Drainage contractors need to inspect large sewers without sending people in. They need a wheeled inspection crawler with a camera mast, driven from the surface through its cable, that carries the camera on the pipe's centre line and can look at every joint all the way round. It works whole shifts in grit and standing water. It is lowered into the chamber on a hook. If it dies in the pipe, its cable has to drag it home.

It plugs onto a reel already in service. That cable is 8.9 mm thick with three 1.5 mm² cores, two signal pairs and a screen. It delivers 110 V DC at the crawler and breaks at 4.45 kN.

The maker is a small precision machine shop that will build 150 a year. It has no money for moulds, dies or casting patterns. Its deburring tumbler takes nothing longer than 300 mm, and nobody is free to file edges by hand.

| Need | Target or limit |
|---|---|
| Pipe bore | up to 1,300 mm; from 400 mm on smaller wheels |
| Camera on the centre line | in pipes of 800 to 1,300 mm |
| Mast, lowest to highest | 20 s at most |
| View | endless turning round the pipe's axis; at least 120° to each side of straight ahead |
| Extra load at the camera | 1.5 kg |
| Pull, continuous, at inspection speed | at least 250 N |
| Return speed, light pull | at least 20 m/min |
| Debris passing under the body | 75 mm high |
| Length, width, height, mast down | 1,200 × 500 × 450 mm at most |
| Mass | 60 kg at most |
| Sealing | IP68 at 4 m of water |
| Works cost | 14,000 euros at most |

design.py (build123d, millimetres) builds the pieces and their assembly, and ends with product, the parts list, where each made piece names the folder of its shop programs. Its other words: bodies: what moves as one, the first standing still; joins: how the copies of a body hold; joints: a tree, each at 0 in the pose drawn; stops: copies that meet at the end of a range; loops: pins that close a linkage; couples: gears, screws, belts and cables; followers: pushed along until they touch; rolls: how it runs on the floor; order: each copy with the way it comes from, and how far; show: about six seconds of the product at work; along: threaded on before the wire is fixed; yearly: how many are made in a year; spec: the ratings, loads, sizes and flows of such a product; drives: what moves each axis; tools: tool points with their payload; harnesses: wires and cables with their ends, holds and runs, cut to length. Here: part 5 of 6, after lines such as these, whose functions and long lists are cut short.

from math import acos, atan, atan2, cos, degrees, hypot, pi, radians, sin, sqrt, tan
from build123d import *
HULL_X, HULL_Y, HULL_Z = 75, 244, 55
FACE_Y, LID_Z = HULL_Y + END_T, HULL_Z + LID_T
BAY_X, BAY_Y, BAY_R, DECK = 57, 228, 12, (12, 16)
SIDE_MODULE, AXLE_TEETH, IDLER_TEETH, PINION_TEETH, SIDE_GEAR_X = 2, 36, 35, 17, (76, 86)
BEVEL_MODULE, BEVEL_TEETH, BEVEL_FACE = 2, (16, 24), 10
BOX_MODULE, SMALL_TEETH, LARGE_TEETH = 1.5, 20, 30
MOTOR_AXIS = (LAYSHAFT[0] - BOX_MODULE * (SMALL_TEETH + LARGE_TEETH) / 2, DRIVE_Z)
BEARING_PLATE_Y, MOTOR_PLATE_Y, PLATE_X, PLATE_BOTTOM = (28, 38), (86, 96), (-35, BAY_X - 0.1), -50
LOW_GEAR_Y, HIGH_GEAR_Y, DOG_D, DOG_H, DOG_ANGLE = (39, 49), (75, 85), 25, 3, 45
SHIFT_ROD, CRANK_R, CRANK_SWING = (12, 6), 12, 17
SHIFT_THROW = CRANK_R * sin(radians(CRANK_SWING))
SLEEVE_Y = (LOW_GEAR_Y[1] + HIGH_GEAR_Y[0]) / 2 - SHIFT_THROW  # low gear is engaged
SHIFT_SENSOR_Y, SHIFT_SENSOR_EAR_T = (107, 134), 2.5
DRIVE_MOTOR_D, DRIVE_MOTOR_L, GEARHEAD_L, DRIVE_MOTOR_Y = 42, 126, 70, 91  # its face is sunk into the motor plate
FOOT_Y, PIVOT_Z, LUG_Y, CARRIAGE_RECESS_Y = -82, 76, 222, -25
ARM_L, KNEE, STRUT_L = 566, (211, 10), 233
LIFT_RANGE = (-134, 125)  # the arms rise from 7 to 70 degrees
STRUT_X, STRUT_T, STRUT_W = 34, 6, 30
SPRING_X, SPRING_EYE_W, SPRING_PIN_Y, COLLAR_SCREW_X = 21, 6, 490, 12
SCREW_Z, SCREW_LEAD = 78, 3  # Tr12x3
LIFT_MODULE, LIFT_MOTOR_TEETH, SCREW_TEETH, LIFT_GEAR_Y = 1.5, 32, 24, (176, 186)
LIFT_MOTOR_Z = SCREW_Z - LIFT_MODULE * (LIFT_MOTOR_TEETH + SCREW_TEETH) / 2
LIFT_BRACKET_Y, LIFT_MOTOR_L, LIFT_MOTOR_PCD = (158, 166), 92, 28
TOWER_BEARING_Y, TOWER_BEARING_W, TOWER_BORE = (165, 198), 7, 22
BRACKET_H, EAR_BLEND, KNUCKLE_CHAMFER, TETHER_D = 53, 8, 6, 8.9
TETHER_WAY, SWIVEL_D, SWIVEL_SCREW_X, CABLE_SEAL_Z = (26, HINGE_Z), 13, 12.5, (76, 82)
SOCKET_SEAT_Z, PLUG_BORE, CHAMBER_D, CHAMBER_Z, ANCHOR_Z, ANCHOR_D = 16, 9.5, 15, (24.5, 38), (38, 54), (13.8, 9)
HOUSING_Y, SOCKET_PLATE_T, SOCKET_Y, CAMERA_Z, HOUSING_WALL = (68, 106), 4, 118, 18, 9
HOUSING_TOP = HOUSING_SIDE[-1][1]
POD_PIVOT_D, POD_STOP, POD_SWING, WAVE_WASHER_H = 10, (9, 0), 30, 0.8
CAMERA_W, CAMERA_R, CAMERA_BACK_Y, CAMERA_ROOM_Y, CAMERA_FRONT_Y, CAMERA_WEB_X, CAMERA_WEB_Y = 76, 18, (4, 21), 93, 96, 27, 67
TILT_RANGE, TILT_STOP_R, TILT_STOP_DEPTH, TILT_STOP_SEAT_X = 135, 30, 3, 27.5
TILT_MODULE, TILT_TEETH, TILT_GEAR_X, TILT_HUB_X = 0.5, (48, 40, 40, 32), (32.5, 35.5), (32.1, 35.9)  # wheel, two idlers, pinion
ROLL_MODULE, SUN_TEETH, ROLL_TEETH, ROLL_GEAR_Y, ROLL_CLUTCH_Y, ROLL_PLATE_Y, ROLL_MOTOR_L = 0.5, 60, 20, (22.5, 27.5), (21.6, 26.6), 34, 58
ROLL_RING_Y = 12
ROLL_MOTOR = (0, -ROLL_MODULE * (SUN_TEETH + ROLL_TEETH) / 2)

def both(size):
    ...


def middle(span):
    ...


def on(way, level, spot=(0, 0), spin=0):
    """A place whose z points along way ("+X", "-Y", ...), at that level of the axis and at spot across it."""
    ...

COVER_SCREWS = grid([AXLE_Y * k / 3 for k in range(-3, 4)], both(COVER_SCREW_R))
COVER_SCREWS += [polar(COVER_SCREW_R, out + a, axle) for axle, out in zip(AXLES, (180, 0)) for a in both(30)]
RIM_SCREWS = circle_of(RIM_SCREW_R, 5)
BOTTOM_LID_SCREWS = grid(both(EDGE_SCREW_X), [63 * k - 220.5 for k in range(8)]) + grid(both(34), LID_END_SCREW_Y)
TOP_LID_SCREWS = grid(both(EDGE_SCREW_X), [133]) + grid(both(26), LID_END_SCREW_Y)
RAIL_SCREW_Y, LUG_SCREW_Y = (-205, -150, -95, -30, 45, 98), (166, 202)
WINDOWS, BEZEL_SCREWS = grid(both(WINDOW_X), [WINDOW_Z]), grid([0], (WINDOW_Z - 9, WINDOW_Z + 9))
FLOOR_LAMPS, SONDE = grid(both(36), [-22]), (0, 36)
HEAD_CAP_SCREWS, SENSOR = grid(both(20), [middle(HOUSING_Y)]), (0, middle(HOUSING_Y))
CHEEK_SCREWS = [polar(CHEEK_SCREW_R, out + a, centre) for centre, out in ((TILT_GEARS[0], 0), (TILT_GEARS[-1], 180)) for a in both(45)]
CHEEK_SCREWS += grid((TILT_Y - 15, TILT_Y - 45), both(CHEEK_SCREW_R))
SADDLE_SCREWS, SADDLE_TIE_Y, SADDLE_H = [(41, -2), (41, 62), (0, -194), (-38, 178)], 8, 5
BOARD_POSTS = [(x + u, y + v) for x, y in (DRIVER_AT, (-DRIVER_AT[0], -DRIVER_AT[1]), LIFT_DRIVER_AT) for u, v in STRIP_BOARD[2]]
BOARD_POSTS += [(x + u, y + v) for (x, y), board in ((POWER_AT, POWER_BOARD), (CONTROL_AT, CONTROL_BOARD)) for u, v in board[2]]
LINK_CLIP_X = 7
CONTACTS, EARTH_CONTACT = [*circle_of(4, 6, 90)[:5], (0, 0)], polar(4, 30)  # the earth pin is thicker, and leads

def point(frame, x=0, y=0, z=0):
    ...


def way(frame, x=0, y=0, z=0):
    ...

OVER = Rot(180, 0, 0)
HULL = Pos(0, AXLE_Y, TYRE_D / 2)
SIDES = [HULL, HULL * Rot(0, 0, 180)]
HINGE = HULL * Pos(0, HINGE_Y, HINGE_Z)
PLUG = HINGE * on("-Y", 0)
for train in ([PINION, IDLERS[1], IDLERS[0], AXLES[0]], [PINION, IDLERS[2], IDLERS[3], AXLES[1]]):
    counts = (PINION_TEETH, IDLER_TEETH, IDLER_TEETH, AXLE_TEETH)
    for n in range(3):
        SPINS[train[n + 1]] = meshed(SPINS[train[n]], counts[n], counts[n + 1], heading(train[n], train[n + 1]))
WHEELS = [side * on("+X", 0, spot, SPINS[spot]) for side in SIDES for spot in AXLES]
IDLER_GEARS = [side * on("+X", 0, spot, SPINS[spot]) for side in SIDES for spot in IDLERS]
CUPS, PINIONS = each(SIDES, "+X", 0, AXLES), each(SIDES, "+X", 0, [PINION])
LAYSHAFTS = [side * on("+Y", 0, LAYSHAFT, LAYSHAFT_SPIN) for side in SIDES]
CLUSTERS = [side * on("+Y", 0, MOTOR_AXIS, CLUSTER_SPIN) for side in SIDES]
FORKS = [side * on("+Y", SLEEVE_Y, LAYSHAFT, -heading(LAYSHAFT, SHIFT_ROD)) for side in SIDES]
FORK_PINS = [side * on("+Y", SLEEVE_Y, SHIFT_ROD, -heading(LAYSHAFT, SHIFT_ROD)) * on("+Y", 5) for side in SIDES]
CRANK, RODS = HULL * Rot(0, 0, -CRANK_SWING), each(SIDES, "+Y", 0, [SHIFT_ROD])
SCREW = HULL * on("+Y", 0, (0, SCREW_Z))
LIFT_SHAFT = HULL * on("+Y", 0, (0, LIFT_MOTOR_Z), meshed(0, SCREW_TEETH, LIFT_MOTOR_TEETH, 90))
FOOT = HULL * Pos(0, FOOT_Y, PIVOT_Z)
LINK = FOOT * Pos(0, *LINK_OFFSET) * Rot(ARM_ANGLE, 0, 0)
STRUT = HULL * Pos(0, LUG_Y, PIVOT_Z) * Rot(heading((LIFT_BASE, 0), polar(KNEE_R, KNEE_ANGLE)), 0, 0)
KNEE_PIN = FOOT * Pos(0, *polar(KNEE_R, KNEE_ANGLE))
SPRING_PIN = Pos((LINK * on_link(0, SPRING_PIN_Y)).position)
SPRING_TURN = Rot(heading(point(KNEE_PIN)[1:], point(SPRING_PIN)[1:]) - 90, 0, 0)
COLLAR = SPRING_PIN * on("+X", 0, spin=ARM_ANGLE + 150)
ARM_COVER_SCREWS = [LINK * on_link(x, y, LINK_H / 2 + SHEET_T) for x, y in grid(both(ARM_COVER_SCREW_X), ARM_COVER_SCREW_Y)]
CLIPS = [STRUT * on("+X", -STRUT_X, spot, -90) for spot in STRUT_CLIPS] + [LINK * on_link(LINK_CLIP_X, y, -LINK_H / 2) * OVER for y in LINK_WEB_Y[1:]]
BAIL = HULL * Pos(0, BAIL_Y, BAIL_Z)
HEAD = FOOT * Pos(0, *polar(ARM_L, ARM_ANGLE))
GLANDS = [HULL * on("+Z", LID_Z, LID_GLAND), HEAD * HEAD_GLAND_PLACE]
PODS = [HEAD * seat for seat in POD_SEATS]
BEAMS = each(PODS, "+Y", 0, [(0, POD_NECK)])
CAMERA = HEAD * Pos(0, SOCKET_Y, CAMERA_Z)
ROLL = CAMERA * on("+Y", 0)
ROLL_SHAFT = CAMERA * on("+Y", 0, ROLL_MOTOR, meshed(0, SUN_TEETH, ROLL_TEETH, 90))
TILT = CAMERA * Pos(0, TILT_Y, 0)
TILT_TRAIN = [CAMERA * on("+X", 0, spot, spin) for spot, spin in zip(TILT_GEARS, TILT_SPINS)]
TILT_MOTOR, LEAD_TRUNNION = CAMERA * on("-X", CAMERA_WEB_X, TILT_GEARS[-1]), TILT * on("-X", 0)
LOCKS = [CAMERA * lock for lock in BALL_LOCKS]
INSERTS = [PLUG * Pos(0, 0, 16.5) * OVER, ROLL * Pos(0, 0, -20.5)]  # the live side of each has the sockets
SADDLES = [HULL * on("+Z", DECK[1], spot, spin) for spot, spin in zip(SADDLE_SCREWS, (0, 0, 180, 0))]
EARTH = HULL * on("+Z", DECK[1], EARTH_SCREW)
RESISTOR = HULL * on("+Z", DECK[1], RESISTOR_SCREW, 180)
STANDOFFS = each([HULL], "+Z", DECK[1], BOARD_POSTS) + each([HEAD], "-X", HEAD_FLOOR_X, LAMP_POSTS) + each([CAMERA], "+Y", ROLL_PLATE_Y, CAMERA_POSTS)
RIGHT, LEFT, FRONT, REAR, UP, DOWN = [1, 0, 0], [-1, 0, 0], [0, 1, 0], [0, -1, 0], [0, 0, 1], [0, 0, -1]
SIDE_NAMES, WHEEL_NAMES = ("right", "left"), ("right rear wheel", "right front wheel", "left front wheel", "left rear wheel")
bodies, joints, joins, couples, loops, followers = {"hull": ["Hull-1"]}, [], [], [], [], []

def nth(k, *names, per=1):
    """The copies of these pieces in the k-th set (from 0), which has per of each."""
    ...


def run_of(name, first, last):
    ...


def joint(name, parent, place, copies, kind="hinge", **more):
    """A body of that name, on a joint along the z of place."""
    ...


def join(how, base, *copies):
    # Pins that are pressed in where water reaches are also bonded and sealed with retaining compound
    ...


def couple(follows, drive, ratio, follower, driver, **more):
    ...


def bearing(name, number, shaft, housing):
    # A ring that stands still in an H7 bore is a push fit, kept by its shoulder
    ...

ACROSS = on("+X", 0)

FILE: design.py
for k, side in enumerate(SIDE_NAMES):
    n, out = k + 1, 1 - 2 * k
    train = [(WHEEL_NAMES[2 * k], f"Axle gear-{2 * k + 1}", AXLE_TEETH * out)]
    for i in range(4 * k + 1, 4 * k + 5):
        joint(f"idler {i}", "hull", IDLER_GEARS[i - 1] * Pos(0, 0, middle(SIDE_GEAR_X)), nth(i - 1, "Idler gear", "Idler bearing outer"))
        bearing("Idler bearing", i, f"Idler pin-{i}", f"Idler gear-{i}")
        join("press", "Hull-1", f"Idler pin-{i}")
        join("snap", f"Idler pin-{i}", f"Idler circlip-{i}")
        train.append((f"idler {i}", f"Idler gear-{i}", IDLER_TEETH))
    train.insert(3, (f"{side} pinion", f"Pinion shaft-{n}", PINION_TEETH))
    train.append((WHEEL_NAMES[2 * k + 1], f"Axle gear-{2 * k + 2}", AXLE_TEETH * out))
    train = train[::out]  # from the rear wheel forward
    for (drive, driver, teeth), (follows, follower, mate) in zip(train, train[1:]):
        couple(follows, drive, -teeth / mate, follower, driver)

    joint(f"{side} pinion", "hull", PINIONS[k] * Pos(0, 0, HULL_X - 4),
          nth(k, "Pinion shaft", "Pinion bearing inner", "Cover bearing inner", "Bevel wheel", "Bevel circlip"))
    bearing("Pinion bearing", n, f"Pinion shaft-{n}", "Hull-1")
    join("press", f"Pinion shaft-{n}", f"Cover bearing inner-{n}")
    join("press", "Hull-1", f"Pinion seal-{n}")
    join("snap", f"Pinion shaft-{n}", f"Bevel circlip-{n}")
    joint(f"{side} layshaft", "hull", LAYSHAFTS[k] * Pos(0, 0, middle(BEARING_PLATE_Y)),
          nth(k, "Layshaft", "Bevel pinion", "Sleeve key", "Shaft circlip") + nth(k, "Layshaft bearing inner", per=2) + nth(k + 2, "Bevel circlip"))
    join("snap", f"Layshaft-{n}", f"Bevel circlip-{n + 2}", f"Shaft circlip-{n}")
    join("press", f"Bearing plate-{n}", f"Gearbox dowel-{2 * n - 1}")
    join("press", f"Motor plate-{n}", f"Gearbox dowel-{2 * n}")
    bearing("Layshaft bearing", 2 * n - 1, f"Layshaft-{n}", f"Bearing plate-{n}")
    bearing("Layshaft bearing", 2 * n, f"Layshaft-{n}", f"Motor plate-{n}")
    joint(f"{side} low gear", "hull", LAYSHAFTS[k] * Pos(0, 0, middle(LOW_GEAR_Y)), [f"Low gear-{n}", f"Gear bush-{2 * n - 1}"])
    joint(f"{side} high gear", "hull", LAYSHAFTS[k] * Pos(0, 0, middle(HIGH_GEAR_Y)), [f"High gear-{n}", f"Gear bush-{2 * n}"])
    join("press", f"Low gear-{n}", f"Gear bush-{2 * n - 1}")
    join("press", f"High gear-{n}", f"Gear bush-{2 * n}")
    joint(f"{side} motor", "hull", CLUSTERS[k] * Pos(0, 0, DRIVE_MOTOR_Y), nth(k, "Cluster gear", "Drive motor shaft", "Cluster pin", "Cluster bearing inner"))
    bearing("Cluster bearing", n, f"Cluster gear-{n}", f"Bearing plate-{n}")
    join("press", f"Cluster gear-{n}", f"Cluster pin-{n}")
    joint(f"{side} fork", "hull", SIDES[k] * on("+Y", middle(BEARING_PLATE_Y), SHIFT_ROD),
          nth(k, "Shift rod", "Shift fork", "Fork pin", "Spool pin", "Rod washer", "Spool washer", "Spool screw") + nth(k, "Shift spool", "Shift spring", per=2),
          "slide", range=[0, 2 * SHIFT_THROW])  # a half of the spool leaves its pin only while the sleeve is held up
    join("press", f"Shift fork-{n}", f"Fork pin-{n}")
    join("press", f"Shift rod-{n}", f"Spool pin-{n}")
    joint(f"{side} plunger", "hull", RODS[k] * Pos(0, 0, SHIFT_SENSOR_Y[0] + 5), nth(k, "Shift sensor plunger"), "slide", range=[-1, 9])
    followers.append({"joint": f"{side} plunger", "between": nth(k, "Shift sensor plunger", "Shift rod"), "toward": -1})
    joint(f"{side} sleeve", f"{side} layshaft", LAYSHAFTS[k] * Pos(0, 0, SLEEVE_Y), nth(k, "Dog sleeve"), "slide", range=[0, 2 * SHIFT_THROW])
    couple(f"{side} layshaft", f"{side} pinion", -BEVEL_TEETH[1] / BEVEL_TEETH[0], f"Bevel pinion-{n}", f"Bevel wheel-{n}")
    couple(f"{side} low gear", f"{side} layshaft", 1, f"Low gear-{n}", f"Dog sleeve-{n}")  # once shifted, the dogs take the high gear instead
    couple(f"{side} motor", f"{side} low gear", -LARGE_TEETH / SMALL_TEETH, f"Cluster gear-{n}", f"Low gear-{n}")
    couple(f"{side} high gear", f"{side} motor", -LARGE_TEETH / SMALL_TEETH, f"High gear-{n}", f"Cluster gear-{n}")
    couple(f"{side} sleeve", f"{side} fork", 1, f"Dog sleeve-{n}", f"Shift fork-{n}")
    loops.append({"between": [f"{side} fork", "shift"], "type": "slot", "along": RIGHT, "at": point(CRANK, out * CRANK_R, 0, 6.5), "axis": UP})

# The shift motor's worm locks itself, and holds each sleeve in its place with the 15 N preload of a spring.
# Gears are changed at rest: the crank turns and loads a sleeve that sticks with 29 N, one that lands dog on dog with 20 N. Each drive rocks through
# its dogs' play until its own sensor finds the rod at home, and neither drives off before both do.
joint("shift", "hull", CRANK * Pos(0, 0, DECK[1]), nth(0, "Shift crank", "Shift motor shaft", "Crank screw") + run_of("Crank pin", 1, 2), range=[0, 2 * CRANK_SWING])
join("press", "Shift crank-1", *run_of("Crank pin", 1, 2))

joint("lift", "hull", FOOT * on("+Y", 0, (0, SCREW_Z - PIVOT_Z)),
      nth(0, "Carriage", "Lead nut", "Link pin") + nth(0, "Nut screw", "Blanking screw", "Shoe", "Foot pin", per=2) + run_of("Shoe pin", 1, 4), "slide", range=LIFT_RANGE)
join("press", "Carriage-1", "Link pin-1", *run_of("Foot pin", 1, 2), *run_of("Shoe pin", 1, 4))  # the shoe pins are m6 in H7, and the rails keep them in
joint("lead screw", "hull", SCREW * Pos(0, 0, TOWER_BEARING_Y[0] + 4),
      nth(0, "Lead screw", "Screw gear", "Screw sleeve", "Lock nut", "Spindle end screw") + nth(0, "Tower bearing inner", "Screw spacer", per=2) + ["Lift gear pin-2"])
joint("lift motor", "hull", LIFT_SHAFT * Pos(0, 0, LIFT_BRACKET_Y[0]), nth(0, "Lift motor gear", "Lift motor shaft", "Lift gear pin"))
couple("lead screw", "lift", -360 / SCREW_LEAD, "Lead screw-1", "Lead nut-1", unit=True)
couple("lift motor", "lead screw", -SCREW_TEETH / LIFT_MOTOR_TEETH, "Lift motor gear-1", "Screw gear-1")
join("press", "Lift motor gear-1", "Lift gear pin-1")
join("press", "Screw gear-1", "Lift gear pin-2")
join("glue", "Lead screw-1", "Screw sleeve-1")  # retaining compound, which also seals it
join("press", "Tower-1", "Screw seal-1", "Tower cap-1")
join("snap", "Tower-1", *run_of("Tower circlip", 1, 2))
join("press", "Crossbar-1", "Crossbar bush-1")
joint("arms", "lift", FOOT * ACROSS, nth(0, "Right arm", "Left arm", "Arm brace", "Knee spacer")
      + nth(0, "Cross shaft", "Strut spacer", "Spring spacer", "Head spacer", per=2)
      + nth(0, "Brace screw", "Shaft screw", "Shaft washer", per=4) + run_of("Pivot bush", 5, 6))
joint("rear arm", "lift", LINK * ACROSS, nth(0, "Rear arm", "Arm cover", "Spring pin", "Pin collar", "Collar screw")
      + nth(0, "Link bush", "Arm cover screw", per=4) + run_of("Cable clip", 2, 3) + run_of("Clip screw", 2, 3))
join("press", "Rear arm-1", "Spring pin-1", *run_of("Link bush", 1, 4))  # the pin is m6 in H7, and its collar keeps it in
for k, side in enumerate(SIDE_NAMES):
    n, out = k + 1, 1 - 2 * k
    join("press", "Tower-1", f"Tower bearing outer-{n}")
    joint(f"{side} strut", "hull", STRUT * on("+X", out * (STRUT_X + STRUT_T / 2)),
          nth(k, "Strut") + nth(k, "Pivot bush", per=2) + nth(0, "Cable clip", "Clip screw") * k)
    join("press", f"Shoe-{n}", *nth(k, "Shoe pin", per=2))
    join("press", f"Strut-{n}", *nth(k, "Pivot bush", per=2))
    join("press", f"{side.capitalize()} lug-1", f"Strut pin-{n}")
    join("press", f"{side.capitalize()} arm-1", f"Pivot bush-{4 + n}")
    loops.append({"between": [f"{side} strut", "arms"], "at": point(KNEE_PIN, out * (STRUT_X + STRUT_T / 2)), "axis": RIGHT})
    joint(f"{side} spring tube", "rear arm", SPRING_PIN * on("+X", out * SPRING_X), nth(k, "Gas spring tube"))
    joint(f"{side} spring rod", f"{side} spring tube", SPRING_PIN * Pos(out * SPRING_X, 0, 0) * SPRING_TURN * OVER * Pos(0, 0, 140),
          nth(k, "Gas spring rod"), "slide", range=[-30, 18])
    loops.append({"between": [f"{side} spring rod", "arms"], "at": point(KNEE_PIN, out * SPRING_X), "axis": RIGHT})

HULL_POSTS = len(BOARD_POSTS)
joint("head", "arms", HEAD * ACROSS,
      nth(0, "Head block", "Head lid", "Head lid seal", "Head housing", "Housing seal", "Socket plate", "Head cap", "Centring sensor", "Fill valve", "Camera key",
          "Lamp driver", "Camera stem", "Roll sleeve", "Stem O-ring", "Slip ring", "Roll bearing inner", "Roll clutch", "Sun gear", "Stem circlip", "Head insert", "Camera insert")
      + nth(1, "Link pin", "Cable gland") + nth(0, "Head lid screw", "Housing screw", "Sealing washer", "Wave washer", "Lamp stop", per=4)
      + run_of("Lock screw", 1, 3) + run_of("Socket screw", 1, 6) + run_of("Head cap screw", 1, 2) + run_of("Head bush", 1, 2)
      + nth(HULL_POSTS // 2, "Standoff", "Board screw", per=2) + ["Port O-ring-9", "Flange O-ring-4"])
loops.append({"between": ["rear arm", "head"], "at": point(LINK, y=ARM_L), "axis": RIGHT})
join("press", "Head block-1", "Link pin-2", *run_of("Head bush", 1, 2))
for k, pod in enumerate(PODS):
    n = k + 1
    joint(f"lamp {n}", "head", pod, nth(k, "Lamp pod", "Lamp pivot", "Pivot O-ring", "LED module", "Lamp glass"), range=both(POD_SWING),
          holds_by=nth(k, "Wave washer", "Lamp pivot"))
    join("press", f"Lamp pod-{n}", f"Lamp pivot-{n}")
    join("glue", f"Lamp pod-{n}", f"Lamp glass-{n}")
    join("press", "Head housing-1", f"Lamp stop-{n}")

joint("camera roll", "head", ROLL * Pos(0, 0, CAMERA_BACK_Y[1] - 4),
      nth(0, "Camera back", "Roll seal", "Roll bearing outer", "Roll plate", "Roll motor", "Camera fork", "Camera seal", "Tilt motor", "Camera board", "Slip ring rotor")
      + nth(0, "Tilt slip ring rotor", "Stop washer", "Stop screw") + run_of("Roll plate screw", 1, 3)
      + nth(0, "Roll motor screw", "Cheek cover", "Cheek seal", "Tilt idler pin", "Tilt motor screw", per=2)
      + nth(0, "Trunnion wiper", "Trunnion seal", "Trunnion O-ring", "Trunnion bush", per=2)
      + run_of("Camera screw", 1, 4) + run_of("Cheek screw", 1, 2 * len(CHEEK_SCREWS)) + nth(HULL_POSTS // 2 + 1, "Standoff", "Board screw", per=2) + ["Fill valve-2"])
bearing("Roll bearing", 1, "Camera stem-1", "Camera back-1")
join("press", "Camera back-1", "Roll seal-1")
join("glue", "Camera stem-1", "Roll sleeve-1")  # retaining compound, which also seals it
join("snap", "Camera stem-1", "Roll clutch-1", "Stem circlip-1")
join("press", "Roll clutch-1", "Sun gear-1")
joint("roll motor", "camera roll", ROLL_SHAFT * Pos(0, 0, ROLL_PLATE_Y), nth(0, "Roll pinion", "Roll motor shaft"))
join("press", "Roll pinion-1", "Roll motor shaft-1")
couple("roll motor", "camera roll", SUN_TEETH / ROLL_TEETH, "Roll pinion-1", "Sun gear-1")
joint("camera tilt", "camera roll", TILT * ACROSS,
      nth(0, "Tilt head", "Tilt lid", "Tilt lid seal", "Zoom block", "Camera window", "Drive trunnion", "Tilt clutch", "Tilt wheel", "Lead trunnion", "Tilt slip ring")
      + nth(0, "Tilt lid screw", "Port lens", per=4) + nth(0, "Spigot O-ring", "Tilt washer", "Camera LED", "Laser", per=2), range=both(TILT_RANGE))
train = [("camera tilt", ["Tilt wheel-1"]), ("tilt idler 1", ["Tilt idler-1"]), ("tilt idler 2", ["Tilt idler-2"]), ("tilt motor", ["Tilt pinion-1", "Tilt motor shaft-1"])]
for k, ((drive, drivers), (follows, driven)) in enumerate(zip(train, train[1:])):
    joint(follows, "camera roll", TILT_TRAIN[k + 1] * Pos(0, 0, middle(TILT_GEAR_X)), driven)
    couple(follows, drive, -TILT_TEETH[k] / TILT_TEETH[k + 1], driven[0], drivers[0])
join("press", "Camera fork-1", *nth(0, "Trunnion wiper", "Trunnion bush", "Tilt idler pin", per=2))
join("press", "Tilt head-1", "Drive trunnion-1", "Lead trunnion-1")
join("snap", "Drive trunnion-1", "Tilt clutch-1")
join("press", "Tilt clutch-1", "Tilt wheel-1")
join("glue", "Tilt head-1", "Zoom block-1")  # thermal silicone
join("glue", "Lead trunnion-1", "Tilt slip ring-1")
join("glue", "Tilt lid-1", "Camera window-1", *run_of("Port lens", 1, 4), *nth(0, "Camera LED", "Laser", per=2))
join("glue", "Camera stem-1", "Slip ring-1", "Camera insert-1")  # potted
join("glue", "Socket plate-1", "Head insert-1")
join("press", "Camera stem-1", "Camera key-1")

joint("tether", "hull", HINGE * on("-X", 0),
      nth(0, "Knuckle", "Tether socket", "Socket key", "Knuckle insert")
      + nth(0, "Plug insert", "Plug body", "Plug liner", "Anchor cone", "Tether anchor", "Plug O-ring", "Plug barrel", "Cable seal", "Plug tail")
      + nth(0, "Swivel pin", "Swivel O-ring", "Swivel screw", per=2), range=[0, 90], holds_by="load", after={"bail": 30})
join("press", "Knuckle-1", *run_of("Swivel pin", 1, 2))
join("weld", "Knuckle-1", "Tether socket-1")  # laser welds
join("weld", "Tether socket-1", "Socket key-1")
join("glue", "Knuckle-1", "Knuckle insert-1")  # potted
join("glue", "Plug body-1", "Plug insert-1")
join("glue", "Anchor cone-1", "Tether anchor-1")
join("glue", "Rear plate-1", "Rear camera-1", "Rear lamp-1")
joint("bail", "hull", BAIL * on("-X", 0), ["Bail-1", *run_of("Bail eye", 1, 2)], range=[0, 157], holds_by="hand", after={"lift": LIFT_RANGE[0]})
join("weld", "Bail-1", *run_of("Bail eye", 1, 2))  # TIG butt welds


# ---------------------------------------------------------------- order of assembly


def fit(copies, source=None, travel=40, **more):
    step = {"put": [copies] if isinstance(copies, str) else copies, **more}
    return step | {"from": source, "travel": travel} if source else step


def group(name, steps, source, travel=60, **more):
    """Builds a group aside and then puts it in."""
    return [{"group": name, "steps": steps}, fit("@" + name, source, travel, **more)]


def rings(name, number):
    return [f"{name} inner-{number}", f"{name} outer-{number}"]


def against(direction):
    return [-v for v in direction]

def side_gear_steps(k):
    """Bearings are pressed onto their shafts on the bench; hull, cover and cups then slide over the outer rings, one after another.

    Only the pinion shaft is pressed in place, through its seal, while its main bearing's inner ring is backed from the bay."""
    n, out = k + 1, way(SIDES[k], x=1)
    inward, cups = against(out), []
    pinion = [fit(f"Pinion shaft-{n}"), fit(rings("Cover bearing", n), out)]
    steps = [fit(nth(k, "Idler pin", per=4), out), fit(rings("Pinion bearing", n), out), fit(f"Pinion seal-{n}", out), *group(f"pinion {n}", pinion, out),
             fit(f"Bevel wheel-{n}", inward, 25), fit(f"Bevel circlip-{n}", inward, 10)]
    for i in range(4 * k + 1, 4 * k + 5):
        steps += [*group(f"idler {i}", [fit(f"Idler gear-{i}"), fit(rings("Idler bearing", i), out)], out), fit(f"Idler circlip-{i}", out)]
    for w in (2 * n - 1, 2 * n):
        axle = [fit(f"Axle-{w}"), fit(f"Axle key-{w}", way(WHEELS[w - 1], x=1)), fit(f"Axle gear-{w}", inward), fit(rings("Axle bearing", 2 * w - 1), inward),
                fit(rings("Axle bearing", 2 * w), out, 90), fit(f"Seal sleeve-{w}", out, 80)]
        cup = [fit(f"Bearing cup-{w}"), fit(f"Axle seal-{2 * w - 1}", inward), fit(f"Axle seal-{2 * w}", out)]
        steps += group(f"axle {w}", axle, out)
        cups += [fit(f"Cup O-ring-{w}", out, 90), *group(f"cup {w}", cup, out, 100), *[fit(nth(w - 1, name, per=4), out) for name in ("Cup washer", "Cup screw")]]
    cover = [fit(f"Side cover-{n}"), fit(f"Side cover seal-{n}", inward)]
    return steps + group(f"side cover {n}", cover, out, 120) + [fit(nth(k, "Side cover screw", per=len(COVER_SCREWS)), out), *cups]


def gearbox_steps(k):
    n, ahead, keyed = k + 1, way(SIDES[k], y=1), way(LAYSHAFTS[k], x=1)
    back = against(ahead)
    fork = [fit(f"Shift rod-{n}"), fit(f"Shift fork-{n}", ahead, 60), fit(f"Fork pin-{n}", way(FORK_PINS[k], z=1))]
    layshaft = [fit(f"Layshaft-{n}"), fit(f"Sleeve key-{n}", keyed), fit(f"Dog sleeve-{n}", ahead, 60),
                *group(f"high gear {n}", [fit(f"High gear-{n}"), fit(f"Gear bush-{2 * n}", ahead)], ahead),
                *group(f"low gear {n}", [fit(f"Low gear-{n}"), fit(f"Gear bush-{2 * n - 1}", back)], back),
                *group(f"fork {n}", fork, way(FORKS[k], x=1))]
    spool = [*[fit(copy, back, 50) for copy in (f"Rod washer-{n}", f"Shift spring-{2 * n}", f"Shift spool-{2 * n}")], fit(f"Spool pin-{n}", way(SIDES[k], x=1)),
             *[fit(copy, back) for copy in (f"Shift spool-{2 * n - 1}", f"Shift spring-{2 * n - 1}", f"Spool washer-{n}", f"Spool screw-{n}")]]
    sensor = [fit(nth(k, "Shift sensor", "Shift sensor plunger"), DOWN, 80), fit(nth(k, "Shift sensor screw", per=2), DOWN, 80)]
    box = [fit(f"Motor plate-{n}"), fit(rings("Layshaft bearing", 2 * n), ahead), fit(nth(k, "Gearbox post", per=2), back), fit(nth(k, "Post screw", per=2), ahead),
           fit(nth(k, "Drive motor", "Drive motor shaft"), ahead), fit(nth(k, "Drive motor screw", per=4), back),
           fit(f"Cluster gear-{n}", back), fit(f"Cluster pin-{n}", way(CLUSTERS[k], y=-1)), *group(f"layshaft {n}", layshaft, back, 80),
           *group(f"bearing plate {n}", [fit(f"Bearing plate-{n}"), fit(rings("Layshaft bearing", 2 * n - 1), back), fit(rings("Cluster bearing", n), back)], back, 70),
           fit(nth(k + 2, "Post screw", per=2), back), fit(f"Shaft circlip-{n}", ahead, 10),
           fit(f"Bevel pinion-{n}", back), fit(f"Bevel circlip-{n + 2}", back), *spool]
    return sensor + group(f"gearbox {n}", box, None, path=[way(SIDES[k], -8), [0, 0, -90]]) + [fit(nth(k, "Gearbox dowel", per=2), UP), fit(nth(k, "Gearbox screw", per=4), UP)]


def wheel_steps(k):
    n, out = k + 1, way(WHEELS[k], z=1)
    wheel = [fit(f"Wheel hub-{n}"), fit(f"Inner rim half-{n}", out, 60), fit(f"Tyre-{n}", out, 100), fit(f"Rim half-{n}", out, 60),
             fit(f"Tyre valve-{n}", way(WHEELS[k], x=-1), 10), fit(nth(k, "Rim screw", per=len(RIM_SCREWS)), out)]
    return [fit(f"Hub circlip-{n}", out, 60), fit(f"Hub key-{n}", way(WHEELS[k], x=1)), *group(f"wheel {n}", wheel, out, 80),
            fit(f"Hub washer-{n}", out), fit(f"Hub screw-{n}", out)]


def end_steps():
    rear = [fit("Rear plate-1"), fit(["Rear camera-1", "Rear lamp-1"], FRONT), fit(run_of("Port O-ring", 7, 8), REAR), fit(run_of("Window", 1, 2), REAR),
            fit("Window bezel-1", REAR), fit(run_of("Bezel screw", 1, 2), REAR), fit(run_of("Port O-ring", 1, 3), FRONT)]
    hinge = [fit("Tether bracket-1"), *group("knuckle", [fit("Knuckle-1"), fit("Tether socket-1", REAR), fit("Socket key-1", UP)], REAR), fit("Knuckle insert-1", REAR)]
    for n, out in ((1, RIGHT), (2, LEFT)):
        hinge += group(f"swivel {n}", [fit(f"Swivel pin-{n}"), fit(f"Swivel O-ring-{n}", out)], out)
    hinge.append(fit(run_of("Swivel screw", 1, 2), DOWN))
    nose = [fit("Nose plate-1"), fit(run_of("Flange O-ring", 1, 3), FRONT), fit(["Floor lamp-1", "Floor lamp-2", "Locating transmitter-1"], FRONT),
            fit(run_of("Port O-ring", 4, 6), REAR)]
    return [*group("rear plate", rear, REAR), fit(run_of("End plate screw", 1, 6), REAR),
            fit("Bracket O-ring-1", REAR), *group("tether hinge", hinge, REAR), fit(run_of("Bracket screw", 1, 4), REAR),
            *group("nose", nose, FRONT), fit(run_of("End plate screw", 7, 10), FRONT)]


def lid_steps():
    """The lift is built on the top lid, and comes off with it when a board or the lift motor is changed."""
    screw = [fit(["Lead screw-1", "Lead nut-1"]), fit("Screw sleeve-1", FRONT, 70)]
    tower = [fit("Tower-1"), fit(rings("Tower bearing", 1), REAR), fit("Screw seal-1", REAR), fit("Tower circlip-1", REAR), fit("Screw spacer-1", FRONT, 60),
             fit("Screw gear-1", DOWN, 50), *group("lead screw", screw, REAR, 70), fit("Lift gear pin-2", DOWN), fit("Screw spacer-2", FRONT),
             fit(rings("Tower bearing", 2), FRONT), fit("Lock nut-1", FRONT), fit("Tower cap-1", FRONT), fit("Tower circlip-2", FRONT),
             fit("Relief valve-1", FRONT), fit("Hull valve-1", UP), fit("Tower seal-1", DOWN)]
    lid = [fit("Top lid-1"), fit("Cable gland-1", UP), *group("tower", tower, UP), fit(run_of("Tower screw", 1, 4), DOWN), *lift_steps()]
    top = len(TOP_LID_SCREWS)
    return [fit("Ear cap seal-1", RIGHT), fit("Ear cap-1", RIGHT), fit(run_of("Ear cap screw", 1, 3), RIGHT),
            fit("Lid seal-1", UP), *group("lift", lid, UP), fit(run_of("Lid screw", 1, top), UP), fit(run_of("Frame screw", 1, 2 * len(RAIL_SCREW_Y + LUG_SCREW_Y)), UP),
            *group("bail", [fit("Bail-1"), fit(run_of("Bail eye", 1, 2), FRONT)], UP), fit("Bail screw-1", RIGHT), fit("Bail screw-2", LEFT),
            fit("Lid seal-2", DOWN), fit("Bottom lid-1", DOWN), fit(run_of("Lid screw", top + 1, top + len(BOTTOM_LID_SCREWS)), DOWN)]


def head_steps():
    posts = HULL_POSTS // 2
    steps = [fit("Head block-1"), fit("Head bush-1", RIGHT), fit("Head bush-2", LEFT), fit("Cable gland-2", way(GLANDS[1], z=1)),
             fit(nth(posts, "Standoff", per=2), LEFT, 60), fit("Lamp driver-1", LEFT, 60), fit(nth(posts, "Board screw", per=2), LEFT, 60),
             fit("Port O-ring-9", FRONT), fit("Head housing-1", FRONT), fit(run_of("Sealing washer", 1, 4), FRONT, 50), fit(run_of("Housing screw", 1, 4), FRONT, 50),
             fit("Fill valve-1", DOWN), fit("Flange O-ring-4", UP), fit("Centring sensor-1", UP), fit("Head cap-1", UP), fit(run_of("Head cap screw", 1, 2), UP)]
    for n, pod in enumerate(PODS, 1):
        out = way(pod, z=1)
        steps += group(f"pivot {n}", [fit(f"Lamp pivot-{n}"), fit(f"Wave washer-{n}", out), fit(f"Pivot O-ring-{n}", out)], None, path=[way(pod, z=-23), [0, 40, 0]])
        steps += [fit(f"Lamp stop-{n}", out), fit(f"Lamp pod-{n}", out)]
    steps += [fit(run_of("LED module", 1, 4), FRONT), fit(run_of("Lamp glass", 1, 4), FRONT)]
    socket = [fit("Socket plate-1"), fit("Head insert-1", REAR)]
    return steps + [fit("Housing seal-1", FRONT), *group("socket", socket, FRONT), fit(run_of("Socket screw", 1, 6), FRONT)]


def lift_steps():
    carriage = [fit("Carriage-1"), fit(["Foot pin-1", "Shoe pin-1", "Shoe pin-2"], RIGHT), fit(["Foot pin-2", "Shoe pin-3", "Shoe pin-4"], LEFT),
                fit(run_of("Blanking screw", 1, 2), REAR)]
    struts = [[fit(f"Strut-{k + 1}"), fit(nth(k, "Pivot bush", per=2), out), fit(f"Strut pin-{k + 1}", against(out)), fit(lug, out)]
              for k, (lug, out) in enumerate((("Right lug-1", RIGHT), ("Left lug-1", LEFT)))]
    rear_arm = [fit("Rear arm-1")]
    for n, (steps, clip) in enumerate(zip((struts[1], rear_arm, rear_arm), CLIPS), 1):
        steps += [fit(f"Cable clip-{n}", way(clip, z=1)), fit(f"Clip screw-{n}", way(clip, z=1))]
    springs, square = [nth(k, "Gas spring tube", "Gas spring rod") for k in (0, 1)], way(LINK, z=1)
    return [*group("carriage", carriage, REAR, 240), fit(run_of("Nut screw", 1, 2), FRONT),
            *group("left strut", struts[1], UP), fit(run_of("Keeper screw", 5, 6), DOWN), fit("Cross shaft-1", RIGHT), fit("Spring spacer-2", RIGHT, 100),
            fit(springs[1], RIGHT, 100), fit("Knee spacer-1", RIGHT, 100), fit(springs[0], RIGHT, 60), fit("Spring spacer-1", RIGHT),
            *group("right strut", struts[0], RIGHT), fit(run_of("Keeper screw", 7, 8), DOWN), fit("Strut spacer-1", RIGHT), fit("Strut spacer-2", LEFT),
            *group("left arm", [fit("Left arm-1"), fit("Pivot bush-6", RIGHT), fit("Arm brace-1", RIGHT), fit(run_of("Brace screw", 3, 4), LEFT)], LEFT, 110),
            fit("Cross shaft-2", RIGHT), fit(run_of("Shaft washer", 3, 4), LEFT), fit(run_of("Shaft screw", 3, 4), LEFT),
            fit("Head spacer-2", RIGHT, 110), *group("head", head_steps(), RIGHT, 100), fit("Head spacer-1", RIGHT),
            *group("right arm", [fit("Right arm-1"), fit("Pivot bush-5", LEFT)], RIGHT), fit(run_of("Brace screw", 1, 2), RIGHT),
            fit(run_of("Shaft washer", 1, 2), RIGHT), fit(run_of("Shaft screw", 1, 2), RIGHT),
            fit("Shoe-1", RIGHT), fit("Shoe-2", LEFT), fit("Right rail-1", RIGHT), fit("Left rail-1", LEFT), fit(run_of("Keeper screw", 1, 4), DOWN),
            *group("crossbar", [fit("Crossbar-1"), fit("Crossbar bush-1", REAR)], REAR), fit(run_of("Crossbar screw", 1, 2), REAR), fit("Spindle end screw-1", REAR),
            fit("Pin collar-1", square), *group("rear arm", rear_arm, square), fit(["Link pin-1", "Link pin-2", "Spring pin-1"], RIGHT, 70),
            fit("Collar screw-1", way(COLLAR, y=-1)), fit(run_of("Link bush", 1, 2), RIGHT), fit(run_of("Link bush", 3, 4), LEFT),
            fit("Head lid seal-1", LEFT, 10), fit("Head lid-1", None, path=[[-4, 0, 0], [0, 0, 80]]), fit(run_of("Head lid screw", 1, 4), LEFT, 10),
            fit("Arm cover-1", square), *[fit(f"Arm cover screw-{n}", way(place, z=1)) for n, place in enumerate(ARM_COVER_SCREWS, 1)]]


def camera_steps():
    posts = HULL_POSTS // 2 + 1
    tilt = [fit("Tilt head-1"), fit("Tilt washer-1", RIGHT), fit("Tilt washer-2", LEFT)]
    lid = [fit("Tilt lid-1"), fit(["Camera window-1", *run_of("Port lens", 1, 4)], FRONT), fit(nth(0, "Camera LED", "Laser", per=2), REAR)]
    pins = [[fit("Drive trunnion-1"), fit("Tilt clutch-1", RIGHT), fit("Tilt wheel-1", RIGHT), fit("Spigot O-ring-1", LEFT)],
            [fit("Lead trunnion-1"), fit("Spigot O-ring-2", RIGHT), fit(["Tilt slip ring-1", "Tilt slip ring rotor-1"], LEFT)]]
    fork = [fit("Camera fork-1"), fit(["Tilt motor-1", "Tilt motor shaft-1"], path=[[-10, 0, 0], [0, -90, 0]]), fit(run_of("Tilt motor screw", 1, 2), RIGHT),
            fit(run_of("Tilt idler pin", 1, 2), RIGHT), fit("Fill valve-2", DOWN), fit("Camera seal-1", REAR)]
    covers = []
    for k, out in enumerate((RIGHT, LEFT)):
        seal = [fit(nth(k, "Trunnion seal")), fit(nth(k, "Trunnion O-ring"), out)]
        fork += [fit(nth(k, "Trunnion wiper"), out), *group(f"tilt seal {k + 1}", seal, out), fit(nth(k, "Trunnion bush"), out)]
        covers += [fit(nth(k, "Cheek seal"), out), fit(nth(k, "Cheek cover"), out), fit(nth(k, "Cheek screw", per=len(CHEEK_SCREWS)), out)]
    fork += [*group("tilt head", tilt, FRONT, 80), *group("trunnion 1", pins[0], RIGHT), *group("trunnion 2", pins[1], LEFT),
             *[fit(copy, RIGHT) for copy in ("Stop washer-1", "Stop screw-1", "Tilt idler-1", "Tilt idler-2", "Tilt pinion-1")],
             fit("Zoom block-1", FRONT, 70), fit("Tilt lid seal-1", FRONT), *group("tilt lid", lid, FRONT), fit(run_of("Tilt lid screw", 1, 4), FRONT)]
    drive = [fit("Roll plate-1"), fit(["Roll motor-1", "Roll motor shaft-1"], FRONT), fit(run_of("Roll motor screw", 1, 2), FRONT), fit("Roll pinion-1", REAR)]
    camera = [fit("Camera stem-1"), fit("Camera key-1", REAR), fit("Stem O-ring-1", REAR), fit("Roll sleeve-1", FRONT),
              *group("slip ring", [fit(["Slip ring-1", "Slip ring rotor-1", "Camera insert-1"])], REAR),
              *group("camera back", [fit("Camera back-1"), fit("Roll seal-1", REAR), fit(rings("Roll bearing", 1), FRONT)], FRONT),
              fit("Roll clutch-1", FRONT), fit("Sun gear-1", FRONT), fit("Stem circlip-1", FRONT),
              *group("roll drive", drive, FRONT), fit(run_of("Roll plate screw", 1, 3), FRONT),
              fit(nth(posts, "Standoff", per=2), FRONT), fit("Camera board-1", FRONT), fit(nth(posts, "Board screw", per=2), FRONT),
              *group("camera fork", fork, FRONT), fit(run_of("Camera screw", 1, 4), REAR), *covers]
    return group("camera", camera, FRONT) + [fit(f"Lock screw-{n}", way(lock, z=1), 14) for n, lock in enumerate(LOCKS, 1)]


lift_drive = [fit("Lift bracket-1"), fit(["Lift motor-1", "Lift motor shaft-1"], REAR), fit(run_of("Lift motor screw", 1, 4), FRONT),
              fit("Lift motor gear-1", FRONT), fit("Lift gear pin-1", way(LIFT_SHAFT, y=1))]
shift_drive = [fit(["Shift motor-1", "Shift motor shaft-1"]), *group("crank", [fit("Shift crank-1"), fit(run_of("Crank pin", 1, 2), UP)], DOWN),
               fit("Crank screw-1", way(CRANK, y=1))]
# Tail, seal, barrel, body, cone and liner are threaded on the tether first, and its cores are soldered to the insert in the open.
# The anchor is then cast through the liner's port with the insert uppermost, and the body slides over it once it has cured.
plug = [fit("Plug insert-1"), fit("Plug liner-1", REAR), fit("Anchor cone-1", REAR), fit("Tether anchor-1", in_place="poured"), fit("Plug body-1", REAR, 60),
        fit("Plug O-ring-1", FRONT), fit("Plug barrel-1", REAR), fit("Cable seal-1", REAR), fit("Plug tail-1", REAR)]
order = [fit("Hull-1"), *side_gear_steps(0), *side_gear_steps(1), *group("lift drive", lift_drive, UP), fit(run_of("Lift bracket screw", 1, 2), DOWN, 80),
         *gearbox_steps(0), *gearbox_steps(1), *group("shift drive", shift_drive, UP), fit(["Converter-1", "Brake resistor-1"], UP, 50), fit("Resistor screw-1", UP, 50),
         fit(run_of("Tie saddle", 1, len(SADDLES)), UP, 50), fit(run_of("Deck screw", 1, 6 + len(SADDLES)), UP, 50), *end_steps(),
         fit("Earth washer-1", UP, 50), fit("Earth screw-1", UP, 50),
         fit(run_of("Standoff", 1, HULL_POSTS), UP, 50), fit(["Power board-1", "Controller-1", "Motor driver-1", "Motor driver-2", "Lift driver-1"], UP, 50),
         fit(run_of("Board screw", 1, HULL_POSTS), UP, 50), *lid_steps(), *camera_steps(),
         *[step for k in range(4) for step in wheel_steps(k)], *group("plug", plug, REAR)]


# Rails, all direct current and isolated from the mains at the reel
#   110 V 3.4 A   from the reel by the hinge lead to the power board, and through its 5 A fuse for 250 V DC. The pendant's stop button cuts it, and with it every drive.
#                 The reel makes up the tether's drop: it stands at 137 V behind the usual 300 m, and at 155 V behind 500 m.
#   48 V 7 A      from the converter, which isolates it from the 110 V, through a 3.15 A fuse on the power board to each motor driver and to the controller.
#                 Both drives at their limit, all lamps and the starting lift take 336 W of its 400; at 90 % it draws 373 W.
#   24 V 3.4 A    from the controller to the lift driver; 1.1 A of it go up the lift cable, behind a 2 A fuse
#   12 V 0.75 A   from the lamp driver, behind a 1 A fuse, through the camera's socket and slip ring to the camera board
#   3.3 V         made on each board
#   Earth         from the reel to the plug's body, and by its leading contact to a screw of its own on the hull's deck
#   Signals       CAN and video, each on a twisted pair. The controller isolates the tether's pairs (LINK, LINE) from the crawler's own.
# Loads
#   drive motors (1.2 A, 2.3 A peak) and Hall sensors    motor drivers J3, J4    Right and Left motor leads
#   lift motor (1.9 A, 2.9 A peak) and encoder           lift driver J4          Lift motor leads; the screw locks itself, so there is no brake
#   shift motor and potentiometer                        lift driver J5          Shift motor leads
#   shift sensors, one on each rod                       motor drivers J4        Right and Left Hall leads
#   floor lamps, locating transmitter                    lift driver J6          Nose
#   rear camera and lamp                                 controller J6           Rear view; the pressure and tilt sensors sit on this board
#   brake resistor (2 A in pulses)                       controller J7           Brake resistor leads
#   head lamps, centring sensor                          lamp driver J3, J4      Lamps, Sensor leads
#   roll and tilt motors with encoders                   camera board J2, J3     Roll motor leads, Tilt motor leads
#   zoom block, camera LEDs, lasers                      camera board J4         Tilt slip ring leads, Zoom block leads


def supply(plus, gauge, amps, minus="GND"):
    return [(plus, gauge, "red", amps), (minus, gauge, "black", amps)]


def signals(nets, gauge=28):
    return [(net, gauge, colour, 0.05) for net, colour in zip(nets.split(), ("orange", "violet", "white", "blue"))]


def wired(first, second, cores, pin=1, to_pin=1, kind="PTFE"):
    """Wires between pins in a row at two ends."""
    return [[net, f"{first}.{pin + n}", f"{second}.{to_pin + n}", f"AWG{gauge} {kind} {colour}", amps] for n, (net, gauge, colour, amps) in enumerate(cores)]


def cable(kind, d, first, second, cores):
    return {"kind": kind, "d": d, "from": first, "to": second, "cores": [[net, str(n), str(n), colour, amps] for n, (net, _, colour, amps) in enumerate(cores, 1)]}


def header(board, ref, **more):
    return {"board": board, "ref": ref, **more}


def leads(copy, place, pitch=1.2, by="lead"):
    """Wires that leave a unit along the z of place, in a row along its x."""
    return {"on": copy, "by": by, "at": point(place), "out": way(place, z=1), "row": way(place, x=1), "pitch": pitch}


def tabs(copy, place, pitch=3):
    """Solder tabs."""
    return leads(copy, place, pitch, "solder")


def hold(place, **how):
    return {"at": point(place), "along": way(place, z=1), **how}


def tied(n):
    return hold(SADDLES[n - 1] * on("+Y", SADDLE_TIE_Y, (0, SADDLE_H + 1.8)), tie=f"Tie saddle-{n}", after=BOARDS_IN)


def through(frame, *spots):
    return [point(frame, *spot) for spot in spots]


def harness(name, after, ends, runs, wires=(), holds=None, cables=()):
    harnesses.append({"name": name, "after": after, "ends": ends, "holds": holds or {}, "runs": runs, "wires": list(wires), "cables": list(cables)})


def twisted(*via):
    return {"via": list(via), "cover": "twisted"}


harnesses = []
BUS, LINE, BOARDS_IN = "CAN_H CAN_L VIDEO_P VIDEO_N", "LINK_H LINK_L LINE_P LINE_N", f"Board screw-{HULL_POSTS}"
TETHER_CORES, EARTH_CORE = supply("TETHER", 22, 3.4, "RETURN") + signals(LINE), [("PE", 22, "green-yellow", 0)]
CAMERA_CORES, FINE_STRANDED = supply("+12V", 28, 0.75) + signals(BUS), "flex PTFE"
REEL_CORES = [(net, "1.5 mm2" if gauge == 22 else "0.25 mm2", colour, amps) for net, gauge, colour, amps in TETHER_CORES + EARTH_CORE]
SOLDER_CUPS = {str(n): point(INSERTS[0], *spot, -8) for n, spot in enumerate([*CONTACTS, EARTH_CONTACT], 1)}

# Each joint is sleeved. The screen is soldered to the earth contact, which a spring in the insert bonds to the plug's body.
harness("Tether", "Plug insert-1",
        {"plug": tabs("Plug insert-1", INSERTS[0] * on("-Z", -8)) | {"pins": SOLDER_CUPS},
         "strip": hold(PLUG * Pos(0, 0, CHAMBER_Z[1] - 1), by="strip", body="tether"),
         "reel": {"by": "open", "at": point(PLUG, z=230), "out": way(PLUG, z=-1), "body": "tether"}},
        [["plug", 12, "strip"], ["strip", 9, "anchor", 33, "seal", 151, "reel"]],
        [[net, f"plug.{n}", f"strip.{n}", f"{size} PTFE {colour}", amps] for n, (net, size, colour, amps) in enumerate(REEL_CORES, 1)],
        {"anchor": hold(PLUG * Pos(0, 0, middle(ANCHOR_Z)), by="Tether anchor-1", after="Tether anchor-1"),
         "seal": hold(PLUG * Pos(0, 0, middle(CABLE_SEAL_Z)), by="Cable seal-1", after="Plug tail-1")},
        [cable("3x1.5+2x2x0.25 screened twisted-pair cable with aramid braid, 4.45 kN", TETHER_D, "strip", "reel",
               [(net, size, f"{colour} {size}", amps) for net, size, colour, amps in REEL_CORES])])
harness("Hinge lead", "@swivel 2",
        {"socket": leads("Knuckle insert-1", INSERTS[0] * Pos(0, 0, 8.5)), "power": header("Power board-1", "J1", keyed="red housing", fitted_in_place=True, after=BOARDS_IN),
         "pairs": header("Controller-1", "J8", fitted_in_place=True, after=BOARDS_IN),
         "earth": {"on": "Earth screw-1", "by": "ring M4", "at": point(EARTH), "out": REAR, "row": UP, "fitted_in_place": True, "after": "Earth screw-1"}},
        [{"via": ["socket", 54, *through(HINGE, (5, 0, 0), (20, 0, 0), (26, 6, 0)), "potting"], "cover": "sleeve"},
         twisted("potting", 130, *through(HULL, (26, -228, -23), (32, -217, 0), (36, -215, 30), (41, -202, 48)), "power"),
         twisted("potting", 150, *through(HULL, (28, -228, -23), (39, -219, 4), (51, -210, 38)), "tape", 100, point(HULL, 50, -105, 47), "pairs"),
         ["potting", 78, *through(HULL, (21, -228, -23), (16, -222, 0)), "earth"]],
        [wire for end, cores, pin in (("power", TETHER_CORES[:2], 1), ("pairs", TETHER_CORES[2:], 3), ("earth", EARTH_CORE, 7))
         for wire in wired("socket", end, cores, pin, kind=FINE_STRANDED)],
        {"potting": hold(HULL * on("+Y", -1 - FACE_Y, TETHER_WAY), by="glue", on="Tether bracket-1"),
         "tape": hold(HULL * on("+Y", -165, (BAY_X - 1.3, 44)), by="tape", on="Hull-1", after=BOARDS_IN)})
harness("Converter leads", BOARDS_IN,
        {"converter": leads("Converter-1", HULL * on("+Z", DECK[1] + 12.7, (12, -160), 90), 4), "power": header("Power board-1", "J2")},
        [["converter", 45, point(HULL, 26, -160, 50), "power"]], wired("power", "converter", supply("+110V", 18, 3.4, "RETURN") + supply("+48V", 18, 7)[::-1]))
harness("Controller feed", BOARDS_IN, {"power": header("Power board-1", "J5", keyed="label"), "control": header("Controller-1", "J1", keyed="label")},
        [twisted("power", 65, point(HULL, 26, -106, 50), "control")], wired("power", "control", supply("+48V_CONTROL>+48V", 20, 2)))
harness("Brake resistor leads", BOARDS_IN, {"resistor": tabs("Brake resistor-1", RESISTOR * on("+X", 15, (0, 2.5)), 10), "control": header("Controller-1", "J7")},
        [twisted("resistor", 50, point(HULL, -18, -114, 36), "control")], wired("control", "resistor", supply("+48V", 22, 2, "BRAKE_N")[::-1]))
harness("Right drive feed", BOARDS_IN,
        {"power": header("Power board-1", "J3"), "control": header("Controller-1", "J2"),
         "supply": header("Motor driver-1", "J1"), "bus": header("Motor driver-1", "J2")},
        [twisted("power", 140, *through(HULL, (44, -100, 50), (45, -45, 42)), "rear tie"), twisted("control", 55, point(HULL, 37, -20, 38), "rear tie"),
         {"via": ["rear tie", 66, "front tie"], "cover": "braid"},
         twisted("front tie", 65, point(HULL, 40, 104, 48), "supply"), twisted("front tie", 70, point(HULL, 51, 112, 42), "bus")],
        wired("power", "supply", supply("+48V_RIGHT>+48V", 20, 2.3)) + wired("control", "bus", signals("GND CAN_H CAN_L")), {"rear tie": tied(1), "front tie": tied(2)})
harness("Left drive feed", BOARDS_IN, {"power": header("Power board-1", "J4"), "supply": header("Motor driver-2", "J1", keyed="label")},
        [twisted("power", 95, point(HULL, -4, -130, 50), "supply")], wired("power", "supply", supply("+48V_LEFT>+48V", 20, 2.3)))
harness("Left drive bus", BOARDS_IN, {"control": header("Controller-1", "J3"), "bus": header("Motor driver-2", "J2")},
        [twisted("control", 60, point(HULL, -48, -104, 44), "bus")], wired("control", "bus", signals("GND CAN_H CAN_L")))
harness("Lift feed", BOARDS_IN, {"control": header("Controller-1", "J4"), "lift": header("Lift driver-1", "J1")},
        [twisted("control", 110, point(HULL, -39, 10, 50), "lift")], wired("control", "lift", supply("+24V", 20, 3.4)))
harness("Lift bus", BOARDS_IN, {"control": header("Controller-1", "J5"), "lift": header("Lift driver-1", "J2", keyed="label")},
        [twisted("control", 135, point(HULL, -50, 8, 46), "lift")], wired("control", "lift", signals("CAN_H CAN_L FRONT_P>VIDEO_P FRONT_N>VIDEO_N")))
for n, (side, frame) in enumerate(zip(SIDE_NAMES, SIDES), 1):
    outlet = frame * on("+Y", DRIVE_MOTOR_Y + DRIVE_MOTOR_L - 5, MOTOR_AXIS)
    phases, halls = (outlet * Rot(0, 0, angle) * on("+X", DRIVE_MOTOR_D / 2 - 2, spin=90) for angle in (-35, -10))
    harness(f"{side.capitalize()} motor leads", BOARDS_IN,
            {"motor": leads(f"Drive motor-{n}", phases, 2), "driver": header(f"Motor driver-{n}", "J3")},
            [twisted("motor", 80, *through(frame, (20, 213, 10), (28, 214, 34), (38, 208, 49)), "driver")],
            wired("motor", "driver", [(phase, 20, colour, 2.3) for phase, colour in zip("UVW", ("brown", "black", "grey"))]))
    harness(f"{side.capitalize()} Hall leads", BOARDS_IN,
            {"motor": leads(f"Drive motor-{n}", halls), "driver": header(f"Motor driver-{n}", "J4"),
             "sensor": leads(f"Shift sensor-{n}", frame * on("+Y", SHIFT_SENSOR_Y[1], SHIFT_ROD))},
            [twisted("motor", 105, *through(frame, (28, 216, -6), (39, 219, 16), (52, 208, 40)), "tape", 60, point(frame, 53, 145, 44), "driver"),
             twisted("sensor", 58, "deck tape", 90, *through(frame, (36, 212, 14), (52, 208, 36)), "tape")],
            wired("motor", "driver", supply("+12V", 28, 0.05) + signals("HALL_U HALL_V HALL_W")) + wired("sensor", "driver", signals("+3V3 GND FORK"), to_pin=6),
            {"tape": hold(frame * on("+Y", 180, (BAY_X - 1.5, 44)), by="tape", on="Hull-1"),
             "deck tape": hold(frame * on("+Y", 188, (30, DECK[0] - 1)), by="tape", on="Hull-1")})
harness("Lift motor leads", BOARDS_IN,
        {"motor": leads("Lift motor-1", HULL * on("-Y", LIFT_BRACKET_Y[0] - LIFT_MOTOR_L, (0, LIFT_MOTOR_Z))), "driver": header("Lift driver-1", "J4")},
        [twisted("motor", 70, *through(HULL, (-12, 50, 42), (-26, 64, 46)), "driver")],
        wired("motor", "driver", supply("LIFT_M1", 22, 1.9, "LIFT_M2") + signals("+3V3 GND LIFT_CLOCK LIFT_DATA")))
harness("Shift motor leads", BOARDS_IN, {"motor": leads("Shift motor-1", HULL * on("+Y", 17, (-16, 30))), "driver": header("Lift driver-1", "J5")},
        [twisted("motor", 65, *through(HULL, (-24, 40, 34), (-31, 56, 41)), "driver")],
        wired("motor", "driver", supply("SHIFT_M1", 26, 0.2, "SHIFT_M2") + signals("+3V3 GND SHIFT_ANGLE")))
harness("Rear view", "Rear lamp-1",
        {"control": header("Controller-1", "J6", fitted_in_place=True, after=BOARDS_IN), "camera": tabs("Rear camera-1", HULL * on("+Y", 27 - FACE_Y, WINDOWS[0])),
         "lamp": tabs("Rear lamp-1", HULL * on("+Y", 23 - FACE_Y, WINDOWS[1]))},
        [twisted("control", 110, *through(HULL, (-3, -115, 40), (-8, -165, 36)), "tie"), twisted("tie", 44, "camera"), twisted("tie", 48, "lamp")],
        wired("control", "camera", supply("+12V_REAR", 28, 0.05) + signals("REAR_P REAR_N")) + wired("control", "lamp", supply("+24V_REAR", 28, 0.05, "LAMP_N"), 5),
        {"tie": tied(3)})
harness("Nose", "Locating transmitter-1",
        {"driver": header("Lift driver-1", "J6", fitted_in_place=True, after=BOARDS_IN), "sonde": tabs("Locating transmitter-1", HULL * on("-Y", HULL_Y, SONDE)),
         **{f"lamp {n}": tabs(f"Floor lamp-{n}", HULL * on("-Y", HULL_Y, spot)) for n, spot in enumerate(FLOOR_LAMPS, 1)}},
        [twisted("driver", 60, point(HULL, -41, 150, 38), "tie"), twisted("tie", 80, point(HULL, -14, 214, 32), "sonde"),
         twisted("tie", 90, *through(HULL, (-38, 215, 12), (-36, 224, -18)), "lamp 1"),
         twisted("tie", 95, *through(HULL, (-32, 216, 12), (-18, 224, -30)), "tape", 60, point(HULL, 28, 222, -28), "lamp 2")],
        [wire for end, pin, minus in (("lamp 1", 1, "FLOOR_N"), ("lamp 2", 3, "FLOOR_N"), ("sonde", 5, "SONDE_N"))
         for wire in wired("driver", end, supply("+24V_NOSE", 28, 0.13, minus), pin)],
        {"tie": tied(4), "tape": hold(HULL * on("+X", 0, (BAY_Y - 1, -36)), by="tape", on="Hull-1", after=BOARDS_IN)})

HEAD_CORES = supply("+24V_HEAD", 26, 1.1) + signals(BUS, 26)
harness("Lift cable", BOARDS_IN,
        {"driver": header("Lift driver-1", "J3"), "head": header("Lamp driver-1", "J1", fitted_in_place=True, after="Spring pin-1"),
         "lower strip": hold(GLANDS[0] * Pos(0, 0, -10.5), by="strip"), "upper strip": hold(GLANDS[1] * Pos(0, 0, -28.5), by="strip", body="head")},
        [twisted("driver", 150, *through(HULL, (-38, 92, 47), (-51, 112, 48), (-50, 156, 48), (-33, 160, 38)), "lower strip"),  # slack to plug it under the raised lid
         ["lower strip", 14, "gland 1", 165, "clip 1", 195, point(KNEE_PIN, 0, -20, 6), "clip 2", 96, "clip 3", 188, "gland 2", 32, "upper strip"],
         twisted("upper strip", 65, *through(HEAD, (-6, 20, 26), (-14, 32, 12)), "head")],
        wired("driver", "lower strip", HEAD_CORES) + wired("upper strip", "head", supply("+24V_HEAD>+24V", 26, 1.1) + signals(BUS, 26)),
        {f"gland {n}": hold(place * Pos(0, 0, 3.5), by=f"Cable gland-{n}", after="Spring pin-1") for n, place in enumerate(GLANDS, 1)}
        | {f"clip {n}": hold(place * on("+Y", 0, (-LINK_CLIP_X, 3.3)), by=f"Cable clip-{n}", after="Spring pin-1") for n, place in enumerate(CLIPS, 1)},
        [cable("3x2x0.14 screened twisted-pair robot cable", 4.5, "lower strip", "upper strip", HEAD_CORES)])

harness("Sensor leads", "Head cap screw-2",
        {"sensor": leads("Centring sensor-1", HEAD * on("-Z", HOUSING_TOP - 8, SENSOR)), "driver": header("Lamp driver-1", "J4")},
        [["sensor", 65, *through(HEAD, (-4, 78, 46), (-5, 66, 44), (-5, 52, 46)), "driver"]], wired("sensor", "driver", signals("+3V3 GND PING ECHO")))
harness("Lamps", "Lamp pod-4",
        {"driver": header("Lamp driver-1", "J3"), **{f"lamp {n}": tabs(f"LED module-{n}", beam * on("-Z", 15)) for n, beam in enumerate(BEAMS, 1)}},
        [["driver", 55, *through(HEAD, (-4, 40, 38), (-3, 60, 38)), "fan"],
         *[["fan", length, *through(pod, (0, -12, -22), (0, -1, -15), (0, 0, 0), (0, 0, 20), (11, -1, 36), (0, -1, 48), (-10, 0, 38)), f"lamp {n}"]
           for n, (pod, length) in enumerate(zip(PODS, (140, 170) * 2), 1)]],
        [wire for n, minus in enumerate(("UPPER_N", "LOWER_N") * 2, 1) for wire in wired("driver", f"lamp {n}", supply("+24V", 28, 0.17, minus), 2 * n - 1)],
        {"fan": hold(HEAD * on("+Y", HOUSING_Y[0] + 4, (-0.5, 39)), by="glue", on="Head housing-1")})
harness("Camera socket", "@socket",
        {"socket": leads("Head insert-1", INSERTS[1] * on("-Z", -8)), "driver": header("Lamp driver-1", "J2")},
        [twisted("socket", 85, *through(HEAD, (-7, 79, 28), (-9, 66, 39), (-11, 42, 45)), "driver")], wired("driver", "socket", supply("+12V_CAMERA>+12V", 28, 0.75) + signals(BUS)))

harness("Slip ring stator leads", "Camera insert-1",
        {"plug": tabs("Camera insert-1", INSERTS[1] * Pos(0, 0, 8.5), 1.4), "ring": leads("Slip ring-1", ROLL * on("-Z", ROLL_RING_Y))},
        [["plug", 23.5, "ring"]], wired("plug", "ring", CAMERA_CORES))
harness("Slip ring rotor leads", f"Board screw-{len(STANDOFFS)}",
        {"ring": leads("Slip ring rotor-1", ROLL * Pos(0, 0, ROLL_RING_Y + 19), 0.8), "board": header("Camera board-1", "J1", fitted_in_place=True)},
        [["ring", 45, *through(CAMERA, (0, 44, 0), (1, 55, 9)), "board"]], wired("ring", "board", CAMERA_CORES))
harness("Roll motor leads", f"Board screw-{len(STANDOFFS)}",
        {"motor": leads("Roll motor-1", CAMERA * on("+Z", ROLL_MOTOR[1] + 6.5, (0, ROLL_PLATE_Y + ROLL_MOTOR_L - 4)), 0.8), "board": header("Camera board-1", "J2")},
        [["motor", 60, point(CAMERA, 6, 72, 2), "board"]], wired("motor", "board", supply("ROLL_M1", 30, 0.2, "ROLL_M2") + signals("+3V3 GND ROLL_A ROLL_B", 30)))
harness("Tilt motor leads", "Tilt motor-1",
        {"motor": leads("Tilt motor-1", TILT_MOTOR * on("+Z", 11.25, (-31, 0), 90), 1), "board": header("Camera board-1", "J3")},
        [["motor", 80, *through(CAMERA, (8, 58, 6), (8, 78, 18), (16, 62, 16)), "board"]],
        wired("motor", "board", supply("TILT_M1", 30, 0.2, "TILT_M2") + signals("+3V3 GND TILT_A TILT_B", 30)))
ZOOM_CORES = supply("+12V", 32, 0.4) + signals("ZOOM_TX ZOOM_RX VIDEO_P VIDEO_N", 32)
